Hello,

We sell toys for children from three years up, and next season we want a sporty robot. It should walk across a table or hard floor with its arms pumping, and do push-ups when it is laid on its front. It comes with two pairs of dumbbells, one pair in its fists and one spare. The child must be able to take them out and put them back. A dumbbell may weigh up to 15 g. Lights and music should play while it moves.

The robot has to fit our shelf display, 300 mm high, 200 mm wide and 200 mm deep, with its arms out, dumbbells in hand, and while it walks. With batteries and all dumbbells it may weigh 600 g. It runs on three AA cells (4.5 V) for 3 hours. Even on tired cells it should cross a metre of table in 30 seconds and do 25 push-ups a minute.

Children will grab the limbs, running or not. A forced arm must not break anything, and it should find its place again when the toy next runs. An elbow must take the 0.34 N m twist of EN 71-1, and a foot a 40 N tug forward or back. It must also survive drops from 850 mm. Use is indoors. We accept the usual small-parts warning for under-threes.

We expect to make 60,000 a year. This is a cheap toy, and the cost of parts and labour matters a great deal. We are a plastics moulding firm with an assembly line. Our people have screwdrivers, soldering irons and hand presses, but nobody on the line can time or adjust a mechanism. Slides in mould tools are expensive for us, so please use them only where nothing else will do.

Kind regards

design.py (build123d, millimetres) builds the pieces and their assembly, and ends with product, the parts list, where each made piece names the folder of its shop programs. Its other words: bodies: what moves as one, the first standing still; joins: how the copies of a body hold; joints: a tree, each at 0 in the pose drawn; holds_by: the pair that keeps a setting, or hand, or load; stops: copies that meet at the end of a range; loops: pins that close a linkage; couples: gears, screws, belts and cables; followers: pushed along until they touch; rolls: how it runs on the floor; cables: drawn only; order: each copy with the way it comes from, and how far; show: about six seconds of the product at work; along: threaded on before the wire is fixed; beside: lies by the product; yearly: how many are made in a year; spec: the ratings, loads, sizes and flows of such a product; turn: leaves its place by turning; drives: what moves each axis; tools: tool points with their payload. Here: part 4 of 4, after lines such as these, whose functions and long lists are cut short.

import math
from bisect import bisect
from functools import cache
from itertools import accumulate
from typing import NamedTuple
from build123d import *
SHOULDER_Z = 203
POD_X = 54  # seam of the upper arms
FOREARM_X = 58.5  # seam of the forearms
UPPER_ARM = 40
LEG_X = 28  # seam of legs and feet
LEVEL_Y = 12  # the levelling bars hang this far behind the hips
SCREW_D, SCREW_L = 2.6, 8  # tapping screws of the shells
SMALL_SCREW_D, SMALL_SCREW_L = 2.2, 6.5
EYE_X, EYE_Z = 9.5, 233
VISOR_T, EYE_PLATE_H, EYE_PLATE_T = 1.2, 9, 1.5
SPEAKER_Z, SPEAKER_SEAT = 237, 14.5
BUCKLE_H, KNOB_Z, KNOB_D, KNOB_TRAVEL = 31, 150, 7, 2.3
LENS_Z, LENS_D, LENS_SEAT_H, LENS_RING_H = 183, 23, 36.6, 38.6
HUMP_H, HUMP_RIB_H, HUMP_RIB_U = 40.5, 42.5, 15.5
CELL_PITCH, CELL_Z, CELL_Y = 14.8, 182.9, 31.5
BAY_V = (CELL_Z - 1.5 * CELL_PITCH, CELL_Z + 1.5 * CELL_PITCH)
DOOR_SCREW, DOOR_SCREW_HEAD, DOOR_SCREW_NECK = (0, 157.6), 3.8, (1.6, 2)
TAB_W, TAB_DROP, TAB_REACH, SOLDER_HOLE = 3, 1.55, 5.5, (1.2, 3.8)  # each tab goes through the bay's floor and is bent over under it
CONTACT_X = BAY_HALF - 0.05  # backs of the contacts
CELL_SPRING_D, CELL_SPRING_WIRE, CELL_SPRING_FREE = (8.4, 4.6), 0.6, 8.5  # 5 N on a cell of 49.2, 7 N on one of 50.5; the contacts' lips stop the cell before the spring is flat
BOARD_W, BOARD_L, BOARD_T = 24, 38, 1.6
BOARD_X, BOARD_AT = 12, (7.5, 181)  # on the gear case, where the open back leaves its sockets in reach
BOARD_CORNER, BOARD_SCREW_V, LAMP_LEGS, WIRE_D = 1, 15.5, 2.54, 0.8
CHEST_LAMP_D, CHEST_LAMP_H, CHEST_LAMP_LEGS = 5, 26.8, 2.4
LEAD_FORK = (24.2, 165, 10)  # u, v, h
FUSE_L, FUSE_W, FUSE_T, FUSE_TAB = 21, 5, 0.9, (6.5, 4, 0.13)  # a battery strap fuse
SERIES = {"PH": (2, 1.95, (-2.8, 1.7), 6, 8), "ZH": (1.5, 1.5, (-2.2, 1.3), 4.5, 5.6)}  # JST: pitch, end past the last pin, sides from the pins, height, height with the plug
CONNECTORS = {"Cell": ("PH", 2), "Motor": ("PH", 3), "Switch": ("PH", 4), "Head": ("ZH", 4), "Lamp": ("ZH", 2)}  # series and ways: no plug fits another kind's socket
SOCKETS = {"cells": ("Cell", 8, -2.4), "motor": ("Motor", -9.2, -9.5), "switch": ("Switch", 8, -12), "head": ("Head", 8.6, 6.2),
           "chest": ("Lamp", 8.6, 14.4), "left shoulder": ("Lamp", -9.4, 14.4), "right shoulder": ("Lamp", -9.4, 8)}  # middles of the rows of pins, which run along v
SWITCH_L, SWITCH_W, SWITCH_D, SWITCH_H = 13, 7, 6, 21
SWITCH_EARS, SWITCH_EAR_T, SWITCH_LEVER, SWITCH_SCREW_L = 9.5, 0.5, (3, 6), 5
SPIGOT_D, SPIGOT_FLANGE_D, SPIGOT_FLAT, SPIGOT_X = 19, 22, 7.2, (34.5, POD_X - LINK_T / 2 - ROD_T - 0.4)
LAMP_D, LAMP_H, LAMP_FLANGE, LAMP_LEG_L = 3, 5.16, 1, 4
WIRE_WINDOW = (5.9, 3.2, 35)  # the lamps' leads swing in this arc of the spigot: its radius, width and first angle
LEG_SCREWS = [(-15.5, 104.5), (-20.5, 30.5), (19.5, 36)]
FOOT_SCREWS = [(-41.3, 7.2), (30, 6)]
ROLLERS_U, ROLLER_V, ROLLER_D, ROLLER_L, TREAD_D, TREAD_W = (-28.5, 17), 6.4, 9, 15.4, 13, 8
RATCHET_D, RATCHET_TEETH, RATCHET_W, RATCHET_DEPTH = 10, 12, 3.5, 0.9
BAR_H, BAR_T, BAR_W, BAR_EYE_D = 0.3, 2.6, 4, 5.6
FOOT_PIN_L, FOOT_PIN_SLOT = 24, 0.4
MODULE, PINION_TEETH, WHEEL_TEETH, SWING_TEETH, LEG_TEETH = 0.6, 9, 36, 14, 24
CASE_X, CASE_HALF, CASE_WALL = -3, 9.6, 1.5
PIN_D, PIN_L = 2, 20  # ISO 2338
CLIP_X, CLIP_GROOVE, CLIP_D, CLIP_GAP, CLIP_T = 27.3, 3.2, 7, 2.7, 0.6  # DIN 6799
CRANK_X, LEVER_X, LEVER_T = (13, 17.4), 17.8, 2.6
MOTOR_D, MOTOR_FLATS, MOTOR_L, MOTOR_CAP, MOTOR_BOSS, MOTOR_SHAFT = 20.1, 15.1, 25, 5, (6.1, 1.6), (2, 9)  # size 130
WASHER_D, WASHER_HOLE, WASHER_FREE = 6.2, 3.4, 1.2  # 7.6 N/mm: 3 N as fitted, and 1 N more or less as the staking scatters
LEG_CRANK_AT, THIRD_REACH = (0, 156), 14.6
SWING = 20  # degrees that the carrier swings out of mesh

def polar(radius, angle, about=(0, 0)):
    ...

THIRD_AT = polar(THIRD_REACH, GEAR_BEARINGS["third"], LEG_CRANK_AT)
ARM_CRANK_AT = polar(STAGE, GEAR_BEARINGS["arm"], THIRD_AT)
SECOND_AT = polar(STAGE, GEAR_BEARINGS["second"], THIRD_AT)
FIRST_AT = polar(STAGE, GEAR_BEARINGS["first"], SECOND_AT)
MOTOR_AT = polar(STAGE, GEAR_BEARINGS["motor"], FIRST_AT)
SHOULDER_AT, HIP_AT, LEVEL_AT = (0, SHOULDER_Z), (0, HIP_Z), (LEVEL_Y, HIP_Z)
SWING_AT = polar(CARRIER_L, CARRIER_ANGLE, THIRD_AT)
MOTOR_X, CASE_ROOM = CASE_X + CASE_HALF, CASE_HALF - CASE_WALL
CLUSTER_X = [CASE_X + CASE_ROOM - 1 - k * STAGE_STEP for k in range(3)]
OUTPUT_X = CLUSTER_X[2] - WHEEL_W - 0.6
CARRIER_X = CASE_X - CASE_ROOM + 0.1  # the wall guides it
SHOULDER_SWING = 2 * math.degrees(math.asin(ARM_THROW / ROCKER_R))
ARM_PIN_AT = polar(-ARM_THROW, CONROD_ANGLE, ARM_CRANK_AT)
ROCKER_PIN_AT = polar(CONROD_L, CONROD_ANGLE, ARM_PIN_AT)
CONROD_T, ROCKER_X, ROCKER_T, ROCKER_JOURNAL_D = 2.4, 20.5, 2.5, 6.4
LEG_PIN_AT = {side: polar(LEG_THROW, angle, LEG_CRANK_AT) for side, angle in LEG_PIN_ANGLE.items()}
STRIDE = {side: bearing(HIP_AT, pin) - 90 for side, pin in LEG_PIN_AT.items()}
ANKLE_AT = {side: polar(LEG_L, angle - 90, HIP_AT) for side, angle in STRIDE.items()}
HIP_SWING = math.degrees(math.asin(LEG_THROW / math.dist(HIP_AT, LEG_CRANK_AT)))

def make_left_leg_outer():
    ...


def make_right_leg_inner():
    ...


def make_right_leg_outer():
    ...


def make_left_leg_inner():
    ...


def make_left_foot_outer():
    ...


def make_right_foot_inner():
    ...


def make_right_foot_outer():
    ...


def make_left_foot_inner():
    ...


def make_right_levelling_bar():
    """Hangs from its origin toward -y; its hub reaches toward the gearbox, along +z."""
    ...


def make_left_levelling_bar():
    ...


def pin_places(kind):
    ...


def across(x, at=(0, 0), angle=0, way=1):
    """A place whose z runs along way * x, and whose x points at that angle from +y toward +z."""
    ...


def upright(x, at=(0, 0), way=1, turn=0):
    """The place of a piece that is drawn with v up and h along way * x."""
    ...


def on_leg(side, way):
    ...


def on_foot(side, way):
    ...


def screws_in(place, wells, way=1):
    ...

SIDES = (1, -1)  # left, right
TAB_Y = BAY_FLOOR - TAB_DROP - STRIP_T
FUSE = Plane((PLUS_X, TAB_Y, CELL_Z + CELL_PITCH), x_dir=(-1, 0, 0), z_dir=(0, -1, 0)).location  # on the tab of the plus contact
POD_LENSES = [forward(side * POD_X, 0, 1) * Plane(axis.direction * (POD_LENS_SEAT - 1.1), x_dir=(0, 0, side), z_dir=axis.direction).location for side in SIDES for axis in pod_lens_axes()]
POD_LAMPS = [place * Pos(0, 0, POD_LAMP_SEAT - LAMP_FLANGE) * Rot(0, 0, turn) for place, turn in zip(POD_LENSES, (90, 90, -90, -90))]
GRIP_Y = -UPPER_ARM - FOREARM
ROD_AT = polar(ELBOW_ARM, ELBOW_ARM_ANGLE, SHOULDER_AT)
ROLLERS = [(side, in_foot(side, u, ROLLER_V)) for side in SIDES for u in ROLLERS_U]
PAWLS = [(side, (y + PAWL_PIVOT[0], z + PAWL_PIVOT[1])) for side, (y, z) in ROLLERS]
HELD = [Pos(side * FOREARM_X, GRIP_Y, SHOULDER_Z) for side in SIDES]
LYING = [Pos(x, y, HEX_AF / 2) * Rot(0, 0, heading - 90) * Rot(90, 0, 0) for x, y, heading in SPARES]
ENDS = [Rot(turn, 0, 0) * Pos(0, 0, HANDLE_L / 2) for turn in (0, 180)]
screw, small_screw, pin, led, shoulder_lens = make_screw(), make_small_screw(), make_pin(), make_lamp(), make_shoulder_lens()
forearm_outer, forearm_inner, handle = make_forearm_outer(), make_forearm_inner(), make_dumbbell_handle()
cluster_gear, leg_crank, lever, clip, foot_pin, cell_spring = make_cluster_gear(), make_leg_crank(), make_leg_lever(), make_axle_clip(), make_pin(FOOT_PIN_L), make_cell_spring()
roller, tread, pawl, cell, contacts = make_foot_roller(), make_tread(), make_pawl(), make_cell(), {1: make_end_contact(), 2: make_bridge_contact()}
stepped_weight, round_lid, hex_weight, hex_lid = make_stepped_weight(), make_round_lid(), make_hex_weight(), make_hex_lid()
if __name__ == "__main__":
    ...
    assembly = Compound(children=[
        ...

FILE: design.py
        on_leg(1, 1) * make_left_leg_outer(),  # Left leg outer-1
        on_leg(1, -1) * make_left_leg_inner(),  # Left leg inner-1
        on_leg(-1, -1) * make_right_leg_outer(),  # Right leg outer-1
        on_leg(-1, 1) * make_right_leg_inner(),  # Right leg inner-1
        *[place * screw for side in SIDES for place in screws_in(on_leg(side, -side), LEG_SCREWS, -side)],  # Leg screw
        *[upright(side * LEVER_X, HIP_AT, side, STRIDE[side]) * lever for side in SIDES],  # Leg lever
        upright(LEG_X - BAR_H, LEVEL_AT, -1, STRIDE[1]) * make_left_levelling_bar(),  # Left levelling bar-1
        upright(BAR_H - LEG_X, LEVEL_AT, 1, STRIDE[-1]) * make_right_levelling_bar(),  # Right levelling bar-1
        on_foot(1, 1) * make_left_foot_outer(),  # Left foot outer-1
        on_foot(1, -1) * make_left_foot_inner(),  # Left foot inner-1
        on_foot(-1, -1) * make_right_foot_outer(),  # Right foot outer-1
        on_foot(-1, 1) * make_right_foot_inner(),  # Right foot inner-1
        *[place * screw for side in SIDES for place in screws_in(on_foot(side, -side), FOOT_SCREWS, -side)],  # Foot screw
        *[across(side * LEG_X + ROLLER_L / 2 - RATCHET_W, at) * roller for side, at in ROLLERS],  # Foot roller
        *[across(side * LEG_X, at) * tread for side, at in ROLLERS],  # Tread
        *[across(side * LEG_X + ROLLER_L / 2 - RATCHET_W + 0.4, at) * pawl for side, at in PAWLS],  # Pawl
        *[across(side * LEG_X - FOOT_PIN_L / 2, at) * foot_pin for side, at in ROLLERS],  # Roller pin
        *[across(side * LEG_X - FOOT_PIN_L / 2, at) * foot_pin for side, at in PAWLS],  # Pawl pin
        *[place * Rot(0, 90, 0) * handle for place in HELD + LYING],  # Dumbbell handle
        *[place * end * stepped_weight for place in HELD for end in ENDS],  # Stepped weight
        *[place * end * round_lid for place in HELD for end in ENDS],  # Round lid
        *[place * end * hex_weight for place in LYING for end in ENDS],  # Hex weight
        *[place * end * hex_lid for place in LYING for end in ENDS],  # Hex lid
    ])


# ---------------------------------------------------------------- the product
WHITE, GREY, BLACK, NATURAL = "#f1eff5 plastic", "#5c5955 plastic", "#121212 plastic", "#efe9d8 plastic"
POM, X, Y, Z = "acetal (POM)", [1, 0, 0], [0, 1, 0], [0, 0, 1]
HANDS = {1: "Left", -1: "Right"}
MOTOR_NAME = "small brushed DC motor 130, 4.5 V, 12500 rpm, 2.9 ohm"
SPEAKER_NAME = "small loudspeaker 28 x 5, 32 ohm, 0.25 W"
SWITCH_NAME = "slide switch DP3T with ears, on-off-on, 2.3 mm steps, 2 A"


def made(material, finish, *names, **words):
    return {name: {"folder": name.lower().replace(" ", "_"), "material": material, "finish": finish, **words} for name in names}


def bought(article, *names, **words):
    return {name: {"bought": article, **words} for name in names}


def each(name, count, side=0):
    """The copies of a piece: all of them, or, of twice as many, those of one side."""
    return [f"{name}-{k + 1 + count * (side < 0)}" for k in range(count)]


def one(name, side):
    return each(name, 1, side)[0]


def hinge(name, on, moves, x, at, **words):
    return {"name": name, "type": "hinge", "on": on, "moves": moves, "at": [x, *at], "axis": X, **words}


def put(copies, way=None, travel=30):
    copies = [copies] if isinstance(copies, str) else copies
    return {"put": copies, "from": way, "travel": travel} if way else {"put": copies}


def group(name, *steps):
    return {"group": name, "steps": list(steps)}


def along(axis, way):
    return [way * k for k in axis]


def dumbbell(kind, lid, k):
    return [f"Dumbbell handle-{k + 1 + 2 * (kind == 'Hex weight')}", *each(kind, 2, SIDES[k]), *each(lid, 2, SIDES[k])]


def limb_bodies(side):
    hand, low = HANDS[side], HANDS[side].lower()
    return {f"{low} forearm": [*(one(n, side) for n in ("Forearm outer", "Forearm inner", "Elbow link")), *each("Forearm screw", 2, side), *dumbbell("Stepped weight", "Round lid", SIDES.index(side))],
            f"{low} elbow rod": [one("Elbow rod", side)],
            f"{low} leg": [f"{hand} leg outer-1", f"{hand} leg inner-1", one("Leg lever", side), *each("Leg screw", 3, side)],
            f"{low} levelling bar": [f"{hand} levelling bar-1"],
            f"{low} foot": [f"{hand} foot outer-1", f"{hand} foot inner-1", *each("Foot screw", 2, side), *each("Roller pin", 2, side), *each("Pawl pin", 2, side)]}


def limb_joints(side):
    low, swing = HANDS[side].lower(), [-HIP_SWING - STRIDE[side], HIP_SWING - STRIDE[side]]
    return [hinge(f"{low} elbow", "upper arms", f"{low} forearm", side * POD_X, (-UPPER_ARM, SHOULDER_Z), range=[-SHOULDER_SWING, 0]),
            hinge(f"{low} elbow rod", "trunk", f"{low} elbow rod", side * SPIGOT_X[1], ROD_AT, range=[0, SHOULDER_SWING]),
            hinge(f"{low} hip", "trunk", f"{low} leg", side * LEVER_X, HIP_AT, range=swing),
            hinge(f"{low} ankle", f"{low} leg", f"{low} foot", side * LEG_X, ANKLE_AT[side], range=[-swing[1], -swing[0]]),
            hinge(f"{low} levelling bar", "trunk", f"{low} levelling bar", side * (LEG_X - 3), LEVEL_AT, range=swing)]


def limb_loops(side):
    low, (y, z) = HANDS[side].lower(), ANKLE_AT[side]
    return [{"between": [f"{low} elbow rod", f"{low} forearm"], "at": [side * POD_X, ROD_AT[0] - UPPER_ARM, ROD_AT[1]], "axis": X},
            {"between": [f"{low} leg", "leg crank"], "type": "slot", "at": [side * (LEVER_X + LEVER_T / 2), *LEG_PIN_AT[side]], "axis": X, "along": [0, *polar(1, 90 + STRIDE[side])]},
            {"between": [f"{low} levelling bar", f"{low} foot"], "at": [side * (LEG_X - BAR_H - BAR_T / 2), y + LEVEL_Y, z], "axis": X}]


WHEELS = [f"{HANDS[side].lower()} {end}" for side in SIDES for end in ("toe", "heel")]


def leg_steps(side):
    hand, low, out, back = HANDS[side], HANDS[side].lower(), along(X, side), along(X, -side)
    wheels = [k for k, (s, _) in enumerate(ROLLERS, 1) if s == side]
    fillings = [*(put(f"@roller {k}", back) for k in wheels), put(each("Pawl", 2, side), back)]  # the ratchets lie toward +x
    return [*(group(f"roller {k}", put(f"Foot roller-{k}"), put(f"Tread-{k}", along(X, -1), 15)) for k in wheels),
            group(f"{low} foot", put(f"{hand} foot outer-1"), put(each("Roller pin", 2, side) + each("Pawl pin", 2, side), back), *fillings[::-side],
                  put(f"{hand} levelling bar-1", back), put(f"{hand} foot inner-1", back, 40), put(each("Foot screw", 2, side), back)),
            group(f"{low} leg", put(f"{hand} leg inner-1"), put(one("Leg lever", side), out), put(f"@{low} foot", out, 60), put(f"{hand} leg outer-1", out, 50), put(each("Leg screw", 3, side), back, 35))]


def arm_steps(side):
    hand, low, out, back = HANDS[side], HANDS[side].lower(), along(X, side), along(X, -side)
    jaws = [k for k in range(1, 5) if (k < 3) == (side > 0)]
    return [*(group(f"jaw {k}", put(f"Clutch jaw-{k}"), put(f"Clutch spring-{k}", along(Z, side * (1 if k % 2 else -1)), 10)) for k in jaws),
            *(group(f"lens {k}", put(f"Shoulder lens-{k}"), put(f"Shoulder lamp-{k}", along(POD_LENSES[k - 1].z_axis.direction, -1), 12)) for k in jaws),
            group(f"{low} arm", put(f"{hand} upper arm outer-1"), *(put(f"@jaw {k}", back, 15) for k in jaws), put(one("Clutch hub", side), back, 20), *(put(f"@lens {k}", back, 20) for k in jaws),
                  put(one("Elbow link", side), back, 15), put(one("Elbow rod", side), back, 15), put(one("Shoulder spigot", side), back, 25), put(f"{hand} upper arm inner-1", back, 30), put(each("Upper arm screw", 2, side), back, 25),
                  put(one("Forearm outer", side), out, 25), put(one("Forearm inner", side), back, 25), put(each("Forearm screw", 2, side), back, 20))]


def weight_steps(kind, lid, places):
    ways = [list((place * end).z_axis.direction) for place in places for end in ENDS]
    return [step for k, way in enumerate(ways, 1) for step in (group(f"{kind.lower()} {k}", put(f"{kind}-{k}"), put(f"{lid}-{k}", along(way, -1), 12)), put(f"@{kind.lower()} {k}", way, 12))]


def plug_at(name, way):
    """Where a lead enters its plug, and a point on its way there."""
    kind, u, v = SOCKETS[name]
    x, y, z = BOARD_X + BOARD_T + SERIES[CONNECTORS[kind][0]][4], BOARD_AT[0] + u, BOARD_AT[1] + v + pin_places(kind)[way][1]
    return (x, y, z), (x + 2.5, y, z)


def tag_at(side, row):
    return side * 1.5, SWITCH_D + 2.4 - SWITCH_H, KNOB_Z + row * 2.8


def wire(colour, *points, on_arms=0):
    """A stranded lead of 28 AWG; its last points may move with the upper arms."""
    ways = [(Vector(b) - Vector(a)).normalized() for a, b in zip((points[0], *points), (*points[1:], points[-1]))]
    bodies = ["trunk"] * (len(points) - on_arms) + ["upper arms"] * on_arms
    return {"d": WIRE_D, "finish": f"{colour} plastic", "through": [[body, list(p), list(w)] for body, p, w in zip(bodies, points, ways)]}


def switch_lead(colour, way, side, row):
    u, v, h = LEAD_FORK
    a, b = WIRE_D * (way % 2 - 0.5), WIRE_D * (way // 2)
    return wire(colour, *plug_at("switch", way), (27.5 + a, 10, 170 + b), (28 + a, -2, 173 + b), (u + 1 + a, 2 - h - b, v + 5.5), (u + a, b - h, v + 2), (u + a, b - h, v - 2),
                (20 + a, -12 - b, 158 + a), (12, -13 - b, 155 + a), (5, -11.7 - a, KNOB_Z + row * 2.8 + 0.9 * (side < 0)), tag_at(side, row))


def head_lead(colour, way, *points):
    out = 0.9 * way
    return wire(colour, *plug_at("head", way), (27 + out, 15, 196), (24, 11 + out, 204), (14, 4 + out, 206.5), (9.2, out - 1, 207.6), (7.6, out - 1.4, 210), (6.5, out - 1.4, 216), *points)


def lamp_leg(k, way):
    return tuple((POD_LAMPS[k] * Pos(way * LAMP_LEGS / 2, 0, 0.5 - LAMP_LEG_L)).position)


def in_pod(side, x, radius, angle):
    return side * x, *polar(radius, angle, SHOULDER_AT)


def pod_leads(side, way, colour):
    """From the board through the spigot's window to the upper lamp, and on round the pod's back to the lower one."""
    k, window = 2 * (side < 0), WIRE_WINDOW[0]
    if side > 0:
        start = *plug_at("left shoulder", way > 0), (27, -3.5 + way / 2, 201), (30, way / 2 - 4, 206.5)
    else:
        start = *plug_at("right shoulder", way > 0), (26 + way / 2, -3.5, 183), (22, -10, 179.6 + way / 2), (13, -20, 179.6 + way / 2), (9, -25, 185 + way / 2), (0, -25.5, 191 + way / 2), (-13, -24.5, 191 + way / 2), (-22, -19, 194 + way), (-30, way - 4, 206.5)
    return [wire(colour, *start, in_pod(side, 37, window, 110 + 6 * way), in_pod(side, 47, window, 70 + 6 * way), in_pod(side, 51, 8, 70 + 6 * way), lamp_leg(k, way), on_arms=3),
            wire(colour, lamp_leg(k, way), *(in_pod(side, 56.4 + way / 2, r, a) for r, a in ((13.6, 48), (16.4, 28), (18.6, 0), (16.4, -28), (13.6, -48))), lamp_leg(k + 1, way), on_arms=7)]


MOTOR_TAGS = [(MOTOR_X + MOTOR_L + 2.6, MOTOR_AT[0], MOTOR_AT[1] + way * MOTOR_D * 0.33) for way in (-1, 1)]
EYE_TIP_Y = EYE_PLATE_T - EYE_PLATE_H - 1
POLES = ((1, "blue"), (-1, "black"))
PLUGS = {name: f"{kind} plug-{[n for n, s in SOCKETS.items() if s[0] == kind].index(name) + 1}" for name, (kind, _, _) in SOCKETS.items()}
BOARD_SOCKETS = [plug.replace("plug", "socket") for plug in PLUGS.values()]

product = {
    "name": "Walking and push-up toy robot with dumbbells",
    "yearly": 60000,
    "pieces": {
        **made("ABS", WHITE, "Trunk front", "Trunk back", "Battery door", "Switch knob", "Head front", "Head back", "Forearm outer", "Forearm inner", "Elbow link", "Gear case left", "Gear case right",
               *(f"{hand} {limb} {half}" for hand in HANDS.values() for limb in ("upper arm", "leg") for half in ("outer", "inner"))),
        **made("ABS", GREY, "Eye plate", *(f"{hand} foot {half}" for hand in HANDS.values() for half in ("outer", "inner"))),
        **made("ABS", BLACK, "Dumbbell handle", "Stepped weight", "Hex weight", "Round lid", "Hex lid"),
        **made("PS", "clear", "Chest lens"), **made("PS", "#8f84dc clear", "Shoulder lens"), **made("PC", "#2a282c clear", "Visor"),
        **made(POM, NATURAL, "Motor pinion", "Cluster gear", "Arm gear", "Leg gear", "Swing gear", "Arm crank", "Leg crank", "Connecting rod", "Shoulder rocker",
               "Shoulder spigot", "Clutch hub", "Clutch jaw", "Leg lever", "Left levelling bar", "Right levelling bar", "Foot roller", "Pawl"),
        **made("zinc", "zinc", "Elbow rod"),
        **made(POM, NATURAL, "Gear carrier", set=True),
        **made("TPE", "black rubber", "Tread"),
        **made("cold-heading steel C10C", "steel", "Arm crank shaft", "Hip axle", "Levelling axle"), **made("cold-heading steel 23MnB4, hardened and tempered to 8.8", "steel", "Leg crank shaft"), **made("mild steel S235", "steel", "Shoulder shaft"),
        **made("spring steel", "steel", "Clutch spring", "Leg clutch spring"),
        **made("steel DC01", "nickel", "End contact", "Bridge contact", set=True),
        **made("FR4", "green", "Board"),
        **bought(f"TAPPING {SCREW_D}x{SCREW_L}", "Trunk screw", "Head screw", "Case screw", "Upper arm screw", "Forearm screw", "Leg screw", "Foot screw"),
        **bought(f"TAPPING {SMALL_SCREW_D}x{SMALL_SCREW_L}", "Board screw", "Eye plate screw"), **bought(f"TAPPING {SMALL_SCREW_D}x{SWITCH_SCREW_L}", "Switch screw"),
        **bought(f"captive countersunk tapping screw for plastics {SMALL_SCREW_D} x {SCREW_L}, cross recess", "Door screw", material="steel", finish="zinc steel", grams=0.2,
                 threads=[{"male": True, "d": SMALL_SCREW_D, "pitch": -0.8, "from": [0, 0, -DOOR_SCREW_NECK[1]], "to": [0, 0, -SCREW_L]}]),
        **bought("resettable strap fuse for batteries, 1.2 A hold, 15 V", "Cell fuse", material="nickel", finish="steel", grams=0.15),
        **bought(f"ISO2338 {PIN_D}x{PIN_L}", "Gear pin"), **bought(f"ISO2338 {PIN_D}x{FOOT_PIN_L}", "Roller pin", "Pawl pin"), **bought(f"DIN6799 {CLIP_GROOVE}", "Axle clip", flexible=True),
        **bought(f"curved spring washer {WASHER_HOLE} x {WASHER_D} x 0.1, one bow, {WASHER_FREE} high when free", "Drag washer", material="spring steel", finish="steel", grams=0.02, flexible=True), **bought("CELL AA", "Cell"),
        **bought(f"conical AA battery spring, nickel-plated, wire {CELL_SPRING_WIRE}, {CELL_SPRING_FREE} long when free, 1.4 N/mm", "Cell spring", material="spring steel", finish="nickel", grams=0.2, flexible=True),
        **{f"{kind} {part}": {"bought": f"JST {series} {article}, {ways} ways, {2 if series == 'PH' else 1} A", "material": "PA6", "finish": NATURAL, "grams": 0.04 * ways}
           for kind, (series, ways) in CONNECTORS.items() for part, article in (("socket", "top-entry socket"), ("plug", "crimp plug"))},
        **bought("blue LED lamp 3 mm, 3 V 10 mA", "Eye lamp", "Shoulder lamp", material="epoxy", finish="#3c8cff plastic", grams=0.1),
        **bought("colour-changing LED lamp 5 mm, 3 V 20 mA", "Chest lamp", material="epoxy", finish="#5cff9a plastic", grams=0.3),
        **bought(MOTOR_NAME, "Motor", material="steel", finish="zinc steel", grams=16.6), **bought(MOTOR_NAME, "Motor shaft", material="steel", finish="steel", grams=0.27),
        **bought(SWITCH_NAME, "Switch", material="steel", finish="zinc steel", grams=1.3), **bought(SWITCH_NAME, "Switch slider", material="PA6", finish=BLACK, grams=0.2),
        **bought(SPEAKER_NAME, "Speaker basket", material="zinc steel", finish="zinc steel", grams=5.2), **bought(SPEAKER_NAME, "Speaker gasket", material="grey board", finish="grey", grams=0.08),
        **bought(SPEAKER_NAME, "Speaker cone", material="paper or polyester film", finish="black", grams=0.16, flexible=True),
        **bought(SPEAKER_NAME, "Speaker terminals", material="epoxy board with solder pads", finish="green", grams=0.03),
    },
    "bodies": {
        "trunk": ["Trunk front-1"],
        "switch slider": ["Switch slider-1", "Switch knob-1"],
        "rotor": ["Motor shaft-1", "Motor pinion-1"],
        "first gear": ["Cluster gear-1"], "second gear": ["Cluster gear-2"], "third gear": ["Cluster gear-3"],
        "arm crank": ["Arm gear-1", "Arm crank shaft-1", "Arm crank-1"],
        "connecting rod": ["Connecting rod-1"],
        "upper arms": ["Shoulder shaft-1", "Shoulder rocker-1", *(f"{hand} upper arm {half}-1" for hand in HANDS.values() for half in ("outer", "inner")),
                       *each("Upper arm screw", 4), *each("Shoulder lens", 4), *each("Shoulder lamp", 4), *each("Clutch hub", 2), *each("Clutch jaw", 4), *each("Clutch spring", 4)],
        "gear carrier": ["Gear carrier-1", "Drag washer-1"], "swing gear": ["Swing gear-1"],
        "leg crank": ["Leg gear-1", "Leg clutch spring-1", "Leg crank shaft-1", *each("Leg crank", 2)],
        **limb_bodies(1), **limb_bodies(-1),
        **{f"{name} roller": [f"Foot roller-{k}", f"Tread-{k}"] for k, name in enumerate(WHEELS, 1)},
        **{f"{name} pawl": [f"Pawl-{k}"] for k, name in enumerate(WHEELS, 1)},
    },

    "joins": [
        ["Chest lens-1", "Trunk front-1", "glue"], ["Speaker gasket-1", "Head back-1", "glue"], ["Chest lamp-1", "Trunk front-1", "glue"], ["Cell fuse-1", "End contact-1", "solder"], ["Switch knob-1", "Switch slider-1", "press"],
        *([f"Eye lamp-{k}", "Eye plate-1", "glue"] for k in (1, 2)), *([f"Shoulder lamp-{k}", f"Shoulder lens-{k}", "glue"] for k in range(1, 5)),
        *([f"Cell spring-{k}", plate, "solder"] for k, plate in enumerate(("Bridge contact-2", "Bridge contact-1", "End contact-2"), 1)),
        *([socket, "Board-1", "solder"] for socket in BOARD_SOCKETS), *([plug, socket, "press"] for plug, socket in zip(PLUGS.values(), BOARD_SOCKETS)),
        ["Motor-1", "Gear case left-1", "press"], ["Levelling axle-1", "Gear case left-1", "press"],
        *([pin, f"{hand} foot outer-1", "press"] for side, hand in HANDS.items() for pin in each("Roller pin", 2, side) + each("Pawl pin", 2, side)),
        ["Motor pinion-1", "Motor shaft-1", "press"], ["Arm gear-1", "Arm crank shaft-1", "press"], ["Arm crank-1", "Arm crank shaft-1", "press"],
        *([name, "Leg crank shaft-1", "press"] for name in each("Leg crank", 2)),
        *([name, "Shoulder shaft-1", "press"] for name in each("Clutch hub", 2)),
        *([f"Tread-{k}", f"Foot roller-{k}", "press"] for k in range(1, 5)),
        *([f"{lid}-{k}", f"{weight}-{k}", "glue"] for weight, lid in (("Stepped weight", "Round lid"), ("Hex weight", "Hex lid")) for k in range(1, 5)),
        *([f"{lid}-{k}", f"Dumbbell handle-{first + (k > 2)}", "snap"] for lid, first in (("Round lid", 1), ("Hex lid", 3)) for k in range(1, 5)),
    ],
    "joints": [
        hinge("arm crank", "trunk", "arm crank", CASE_X, ARM_CRANK_AT),
        hinge("third gear", "trunk", "third gear", CLUSTER_X[2], THIRD_AT), hinge("second gear", "trunk", "second gear", CLUSTER_X[1], SECOND_AT),
        hinge("first gear", "trunk", "first gear", CLUSTER_X[0], FIRST_AT), hinge("rotor", "trunk", "rotor", MOTOR_X, MOTOR_AT),
        hinge("connecting rod", "arm crank", "connecting rod", -LEVER_X, ARM_PIN_AT),
        hinge("shoulders", "trunk", "upper arms", 0, SHOULDER_AT, range=[0, SHOULDER_SWING]),
        hinge("mode", "trunk", "gear carrier", CARRIER_X, THIRD_AT, range=[0, SWING], holds_by="load"),
        hinge("swing gear", "gear carrier", "swing gear", OUTPUT_X, SWING_AT),
        hinge("leg crank", "trunk", "leg crank", CASE_X, LEG_CRANK_AT),
        *limb_joints(1), *limb_joints(-1),
        *(hinge(f"{name} roller", f"{HANDS[side].lower()} foot", f"{name} roller", side * LEG_X, at) for name, (side, at) in zip(WHEELS, ROLLERS)),
        *(hinge(f"{name} pawl", f"{HANDS[side].lower()} foot", f"{name} pawl", side * LEG_X, at, range=[-10, 3]) for name, (side, at) in zip(WHEELS, PAWLS)),
        {"name": "switch", "type": "slide", "on": "trunk", "moves": "switch slider", "at": [0, -SWITCH_H, KNOB_Z], "axis": Z, "range": [-KNOB_TRAVEL, KNOB_TRAVEL], "holds_by": ["Switch slider-1", "Switch-1"]},
    ],
    "stops": [*({"joint": "switch", "at": s * KNOB_TRAVEL, "between": ["Switch slider-1", "Switch-1"]} for s in SIDES),
              *({"joint": "mode", "at": at, "between": ["Gear carrier-1", "Gear case right-1"]} for at in (0, SWING))],
    "loops": [{"between": ["connecting rod", "upper arms"], "at": [-LEVER_X - CONROD_T / 2, *ROCKER_PIN_AT], "axis": X}, *limb_loops(1), *limb_loops(-1)],
    "couples": [
        {"follows": "third gear", "drive": "arm crank", "ratio": -WHEEL_TEETH / PINION_TEETH, "between": ["Cluster gear-3", "Arm gear-1"]},
        {"follows": "second gear", "drive": "third gear", "ratio": -WHEEL_TEETH / PINION_TEETH, "between": ["Cluster gear-2", "Cluster gear-3"]},
        {"follows": "first gear", "drive": "second gear", "ratio": -WHEEL_TEETH / PINION_TEETH, "between": ["Cluster gear-1", "Cluster gear-2"]},
        {"follows": "rotor", "drive": "first gear", "ratio": -WHEEL_TEETH / PINION_TEETH, "between": ["Motor pinion-1", "Cluster gear-1"]},
        {"follows": "swing gear", "drive": "third gear", "ratio": -PINION_TEETH / SWING_TEETH, "between": ["Swing gear-1", "Cluster gear-3"]},
        {"follows": "leg crank", "drive": "swing gear", "ratio": -SWING_TEETH / LEG_TEETH, "between": ["Leg gear-1", "Swing gear-1"]},  # only while it walks; in push-ups the legs stand
    ],
    "followers": [{"joint": f"{name} pawl", "between": [f"Pawl-{k}", f"Foot roller-{k}"], "toward": 1} for k, name in enumerate(WHEELS, 1)],
    # One motor drives all. With cells, fuses and leads its circuit has 4.1 to 4.5 ohm: fresh cells stall it at 1 to 1.1 A and 2.4 mN m or more, worn ones (3.6 V) at about 0.8 A and 1.7 mN m. The train is 256 to 1, at 60%.
    # The crank so gives 0.36 N m (0.26 worn); a push-up asks 0.08 at its hardest, and both pods' clutches together 0.24. Fresh cells give 43 a minute and a walk of 55 mm a second; worn ones 32 and 41.
    "drives": [{"joint": "arm crank", "by": ["Motor-1", "Motor shaft-1"], "rated": 0.06, "peak": 0.36, "speed": 230, "brake": False}],
    "tools": [{"on": one("Forearm outer", side), "at": [side * FOREARM_X, GRIP_Y, SHOULDER_Z], "payload_kg": 0.015} for side in SIDES],
    "rolls": {"along": [0, -1, 0], "wheels": [[f"{name} roller", f"Tread-{k}"] for k, name in enumerate(WHEELS, 1)]},
    "beside": [name for k in (0, 1) for name in dumbbell("Hex weight", "Hex lid", k)],
    # Supply: three AA cells, 4.5 V, 0.4 A in push-ups and 1.2 A with the motor blocked -> a resettable fuse at the plus contact, against shorts -> cell plug -> board -> switch plug -> switch.
    # The switch cuts both poles in its middle (the only stop) and crosses them between its two ends.
    # Switched pair -> a resettable fuse that holds 0.35 A and is sure to trip at 0.75 -> motor plug -> motor (0.3 A in push-ups, 0.8 to 1.1 A blocked, with its capacitor and a two-way suppressor).
    # Switched pair, ahead of that fuse -> two MOSFETs, which pass whichever lead is plus with no drop: 4.5 to 3.3 V, 0.1 A -> sound and flasher chip (from 1.8 V) ->
    # transistors -> head plug (speaker and eye lamps) and three lamp plugs (chest, and the two lamps of each pod). All leads have slack to be plugged with the back laid aside.
    "cables": [
        wire("red", tuple((FUSE * Pos(FUSE_L - 1, 0, FUSE_T)).position), (12, 20.8, 202.4), (22, 19, 203), (30, 8, 197), (30, -2, 189), (29.5, 2, 181), (27.5, 11, 179.5), *plug_at("cells", 1)[::-1]),
        wire("black", (SOLDER_HOLE[1] - CONTACT_X, TAB_Y, CELL_Z - CELL_PITCH), (-20, 21, 164.5), (-12, 21.4, 163), (10, 21.4, 163), (22, 20.5, 162.5), (29, 14, 164), (30, 3, 168), (30, 4, 176), (27.5, 11, 177.6), *plug_at("cells", 0)[::-1]),
        switch_lead("red", 0, 1, 0.5), switch_lead("black", 1, -1, 0.5), switch_lead("yellow", 2, 1, 1.5), switch_lead("green", 3, -1, 1.5),
        wire("yellow", tag_at(1, 1.5), (0, -11.6, 150), tag_at(-1, -1.5)), wire("green", tag_at(-1, 1.5), (-3.2, -12, 150), (-1.5, -11.4, 144.4), tag_at(1, -1.5)),
        wire("red", *plug_at("motor", 0), (28, -7, 174), (31.5, -13.5, 181), (34, -14.6, 184), MOTOR_TAGS[0]),
        wire("black", *plug_at("motor", 2), (28, -4.5, 178), (33.5, -8, 186), (34.6, -10, 194), MOTOR_TAGS[1]),
        *(wire(colour, *plug_at("chest", way > 0), (28.5 + way / 2, 10, 193), (28 + way / 2, 0, 185), (24, -7, 177.4 + way / 2), (12, -19, 177 + way / 2), (6, -23.8, 181 + way), (way * LAMP_LEGS / 2, CHEST_LAMP_LEGS - CHEST_LAMP_H, LENS_Z)) for way, colour in POLES),
        *(head_lead("white", k, (way * 1.4, 7, 224), (way * 1.4, SPEAKER_SEAT - 3.9, SPEAKER_Z - 8.9)) for k, way in ((2, 1), (3, -1))),
        *(head_lead(colour, k, (8, -3, 227), (EYE_X + way * LAMP_LEGS / 2, -5, EYE_Z), (EYE_X + way * LAMP_LEGS / 2, EYE_TIP_Y, EYE_Z)) for k, (way, colour) in enumerate(POLES)),
        *(wire(colour, (EYE_X + way * LAMP_LEGS / 2, EYE_TIP_Y, EYE_Z), (EYE_X, -4.5, EYE_Z + 2 + way), (-EYE_X, -4.5, EYE_Z + 2 + way), (way * LAMP_LEGS / 2 - EYE_X, EYE_TIP_Y, EYE_Z)) for way, colour in POLES),
        *(lead for side in SIDES for way, colour in POLES for lead in pod_leads(side, way, colour)),
    ],
    "order": [
        group("arm gear", put("Arm crank shaft-1"), put("Arm gear-1", X, 20)), group("leg shaft", put("Leg crank shaft-1"), put("Leg crank-1", X, 15)),
        group("swing gear", put("Gear carrier-1"), put("Drag washer-1", X, 8), put("Swing gear-1", X, 8)),
        group("board", put("Board-1"), put(BOARD_SOCKETS, X, 10)),
        *(step for side in SIDES for step in (*leg_steps(side), *arm_steps(side))),
        group("mechanism", put("Gear case left-1"), put(["Motor-1", "Motor shaft-1"], X), put("Motor pinion-1", along(X, -1), 12), put(each("Gear pin", 3), along(X, -1)), put("@leg shaft", X, 35),
              *(put(name, along(X, -1), 30) for name in (*each("Cluster gear", 3), "@arm gear", "Leg clutch spring-1", "Leg gear-1", "@swing gear", "Gear case right-1")), put(each("Case screw", 3), along(X, -1), 20),
              put(["Arm crank-1", "Leg crank-2"], along(X, -1), 15), put("Connecting rod-1", along(X, -1), 10), put("Shoulder rocker-1", along(X, -1), 15),
              put("@board", X, 20), put(each("Board screw", 2), X, 20), put([PLUGS[name] for name in ("motor", "left shoulder", "right shoulder")], X, 8),
              put("Shoulder shaft-1", along(X, -1), 80), put(["Hip axle-1", "Levelling axle-1"], X, 50),
              *(put(f"@{hand.lower()} leg", along(X, side), 40) for side, hand in HANDS.items()), put(each("Axle clip", 2), along(Y, -1), 8),
              *(put(f"@{hand.lower()} arm", along(X, side), 40) for side, hand in HANDS.items())),
        group("eyes", put("Eye plate-1"), put(each("Eye lamp", 2), Y, 15)), group("head back", put("Head back-1"), put([f"Speaker {part}-1" for part in ("basket", "cone", "gasket", "terminals")], along(Y, -1), 20)),
        group("head", put("Head front-1"), put("Visor-1", Y), put("@eyes", Y), put(each("Eye plate screw", 2), Y, 20), put("@head back", Y), put("Head screw-1", Y)),
        group("back", put("Trunk back-1"), put(each("End contact", 2) + each("Bridge contact", 2), Y, 25), put(each("Cell spring", 3), Y, 15), put("Cell fuse-1", along(Y, -1), 6)),
        put("Trunk front-1"), put("Chest lens-1", along(Y, -1), 10), put("Chest lamp-1", Y, 40), put("Switch knob-1", Y, 40), put(["Switch-1", "Switch slider-1"], Y, 35), put(each("Switch screw", 2), Y, 35),
        put("@mechanism", Y, 150), put("@head", Y, 50), put([PLUGS[name] for name in ("switch", "chest", "head", "cells")], X, 8), put("@back", Y, 60), put(each("Trunk screw", 5), Y, 50),
        put(each("Cell", 3), Y, 25), {**put("Battery door-1", Y), "turn": {"at": [0, HUMP_RIB_H, BAY_V[1]], "axis": X, "angle": 35}}, put("Door screw-1", Y, 15),
        put(each("Dumbbell handle", 2), Z, 35), *weight_steps("Stepped weight", "Round lid", HELD),
        put(["Dumbbell handle-3", "Dumbbell handle-4"], Z, 20), *weight_steps("Hex weight", "Hex lid", LYING),
    ],
    "show": [{"move": {"switch": KNOB_TRAVEL}, "seconds": 0.4}, {"light": True, "seconds": 0.3}, {"move": {"arm crank": 1440, "roll": 300}, "seconds": 5.6, "steady": True}, {"move": {"switch": 0}, "seconds": 0.4}],
    # Loads: the weight on each hand in a push-up, and the twist of the toy test (EN 71-1) on an elbow.
    "spec": {"grams": 500, "size": [None, None, 267], "volts": 4.5, "watts": 1.8, "run_hours": 3, "use": "toy, indoor", "drop_mm": 850,
             "loads": [*({"on": one("Forearm outer", side), "newtons": 2, "way": Y, "at": [side * FOREARM_X, GRIP_Y, SHOULDER_Z]} for side in SIDES), {"joint": "left elbow", "newton_metres": 0.34}]},
}
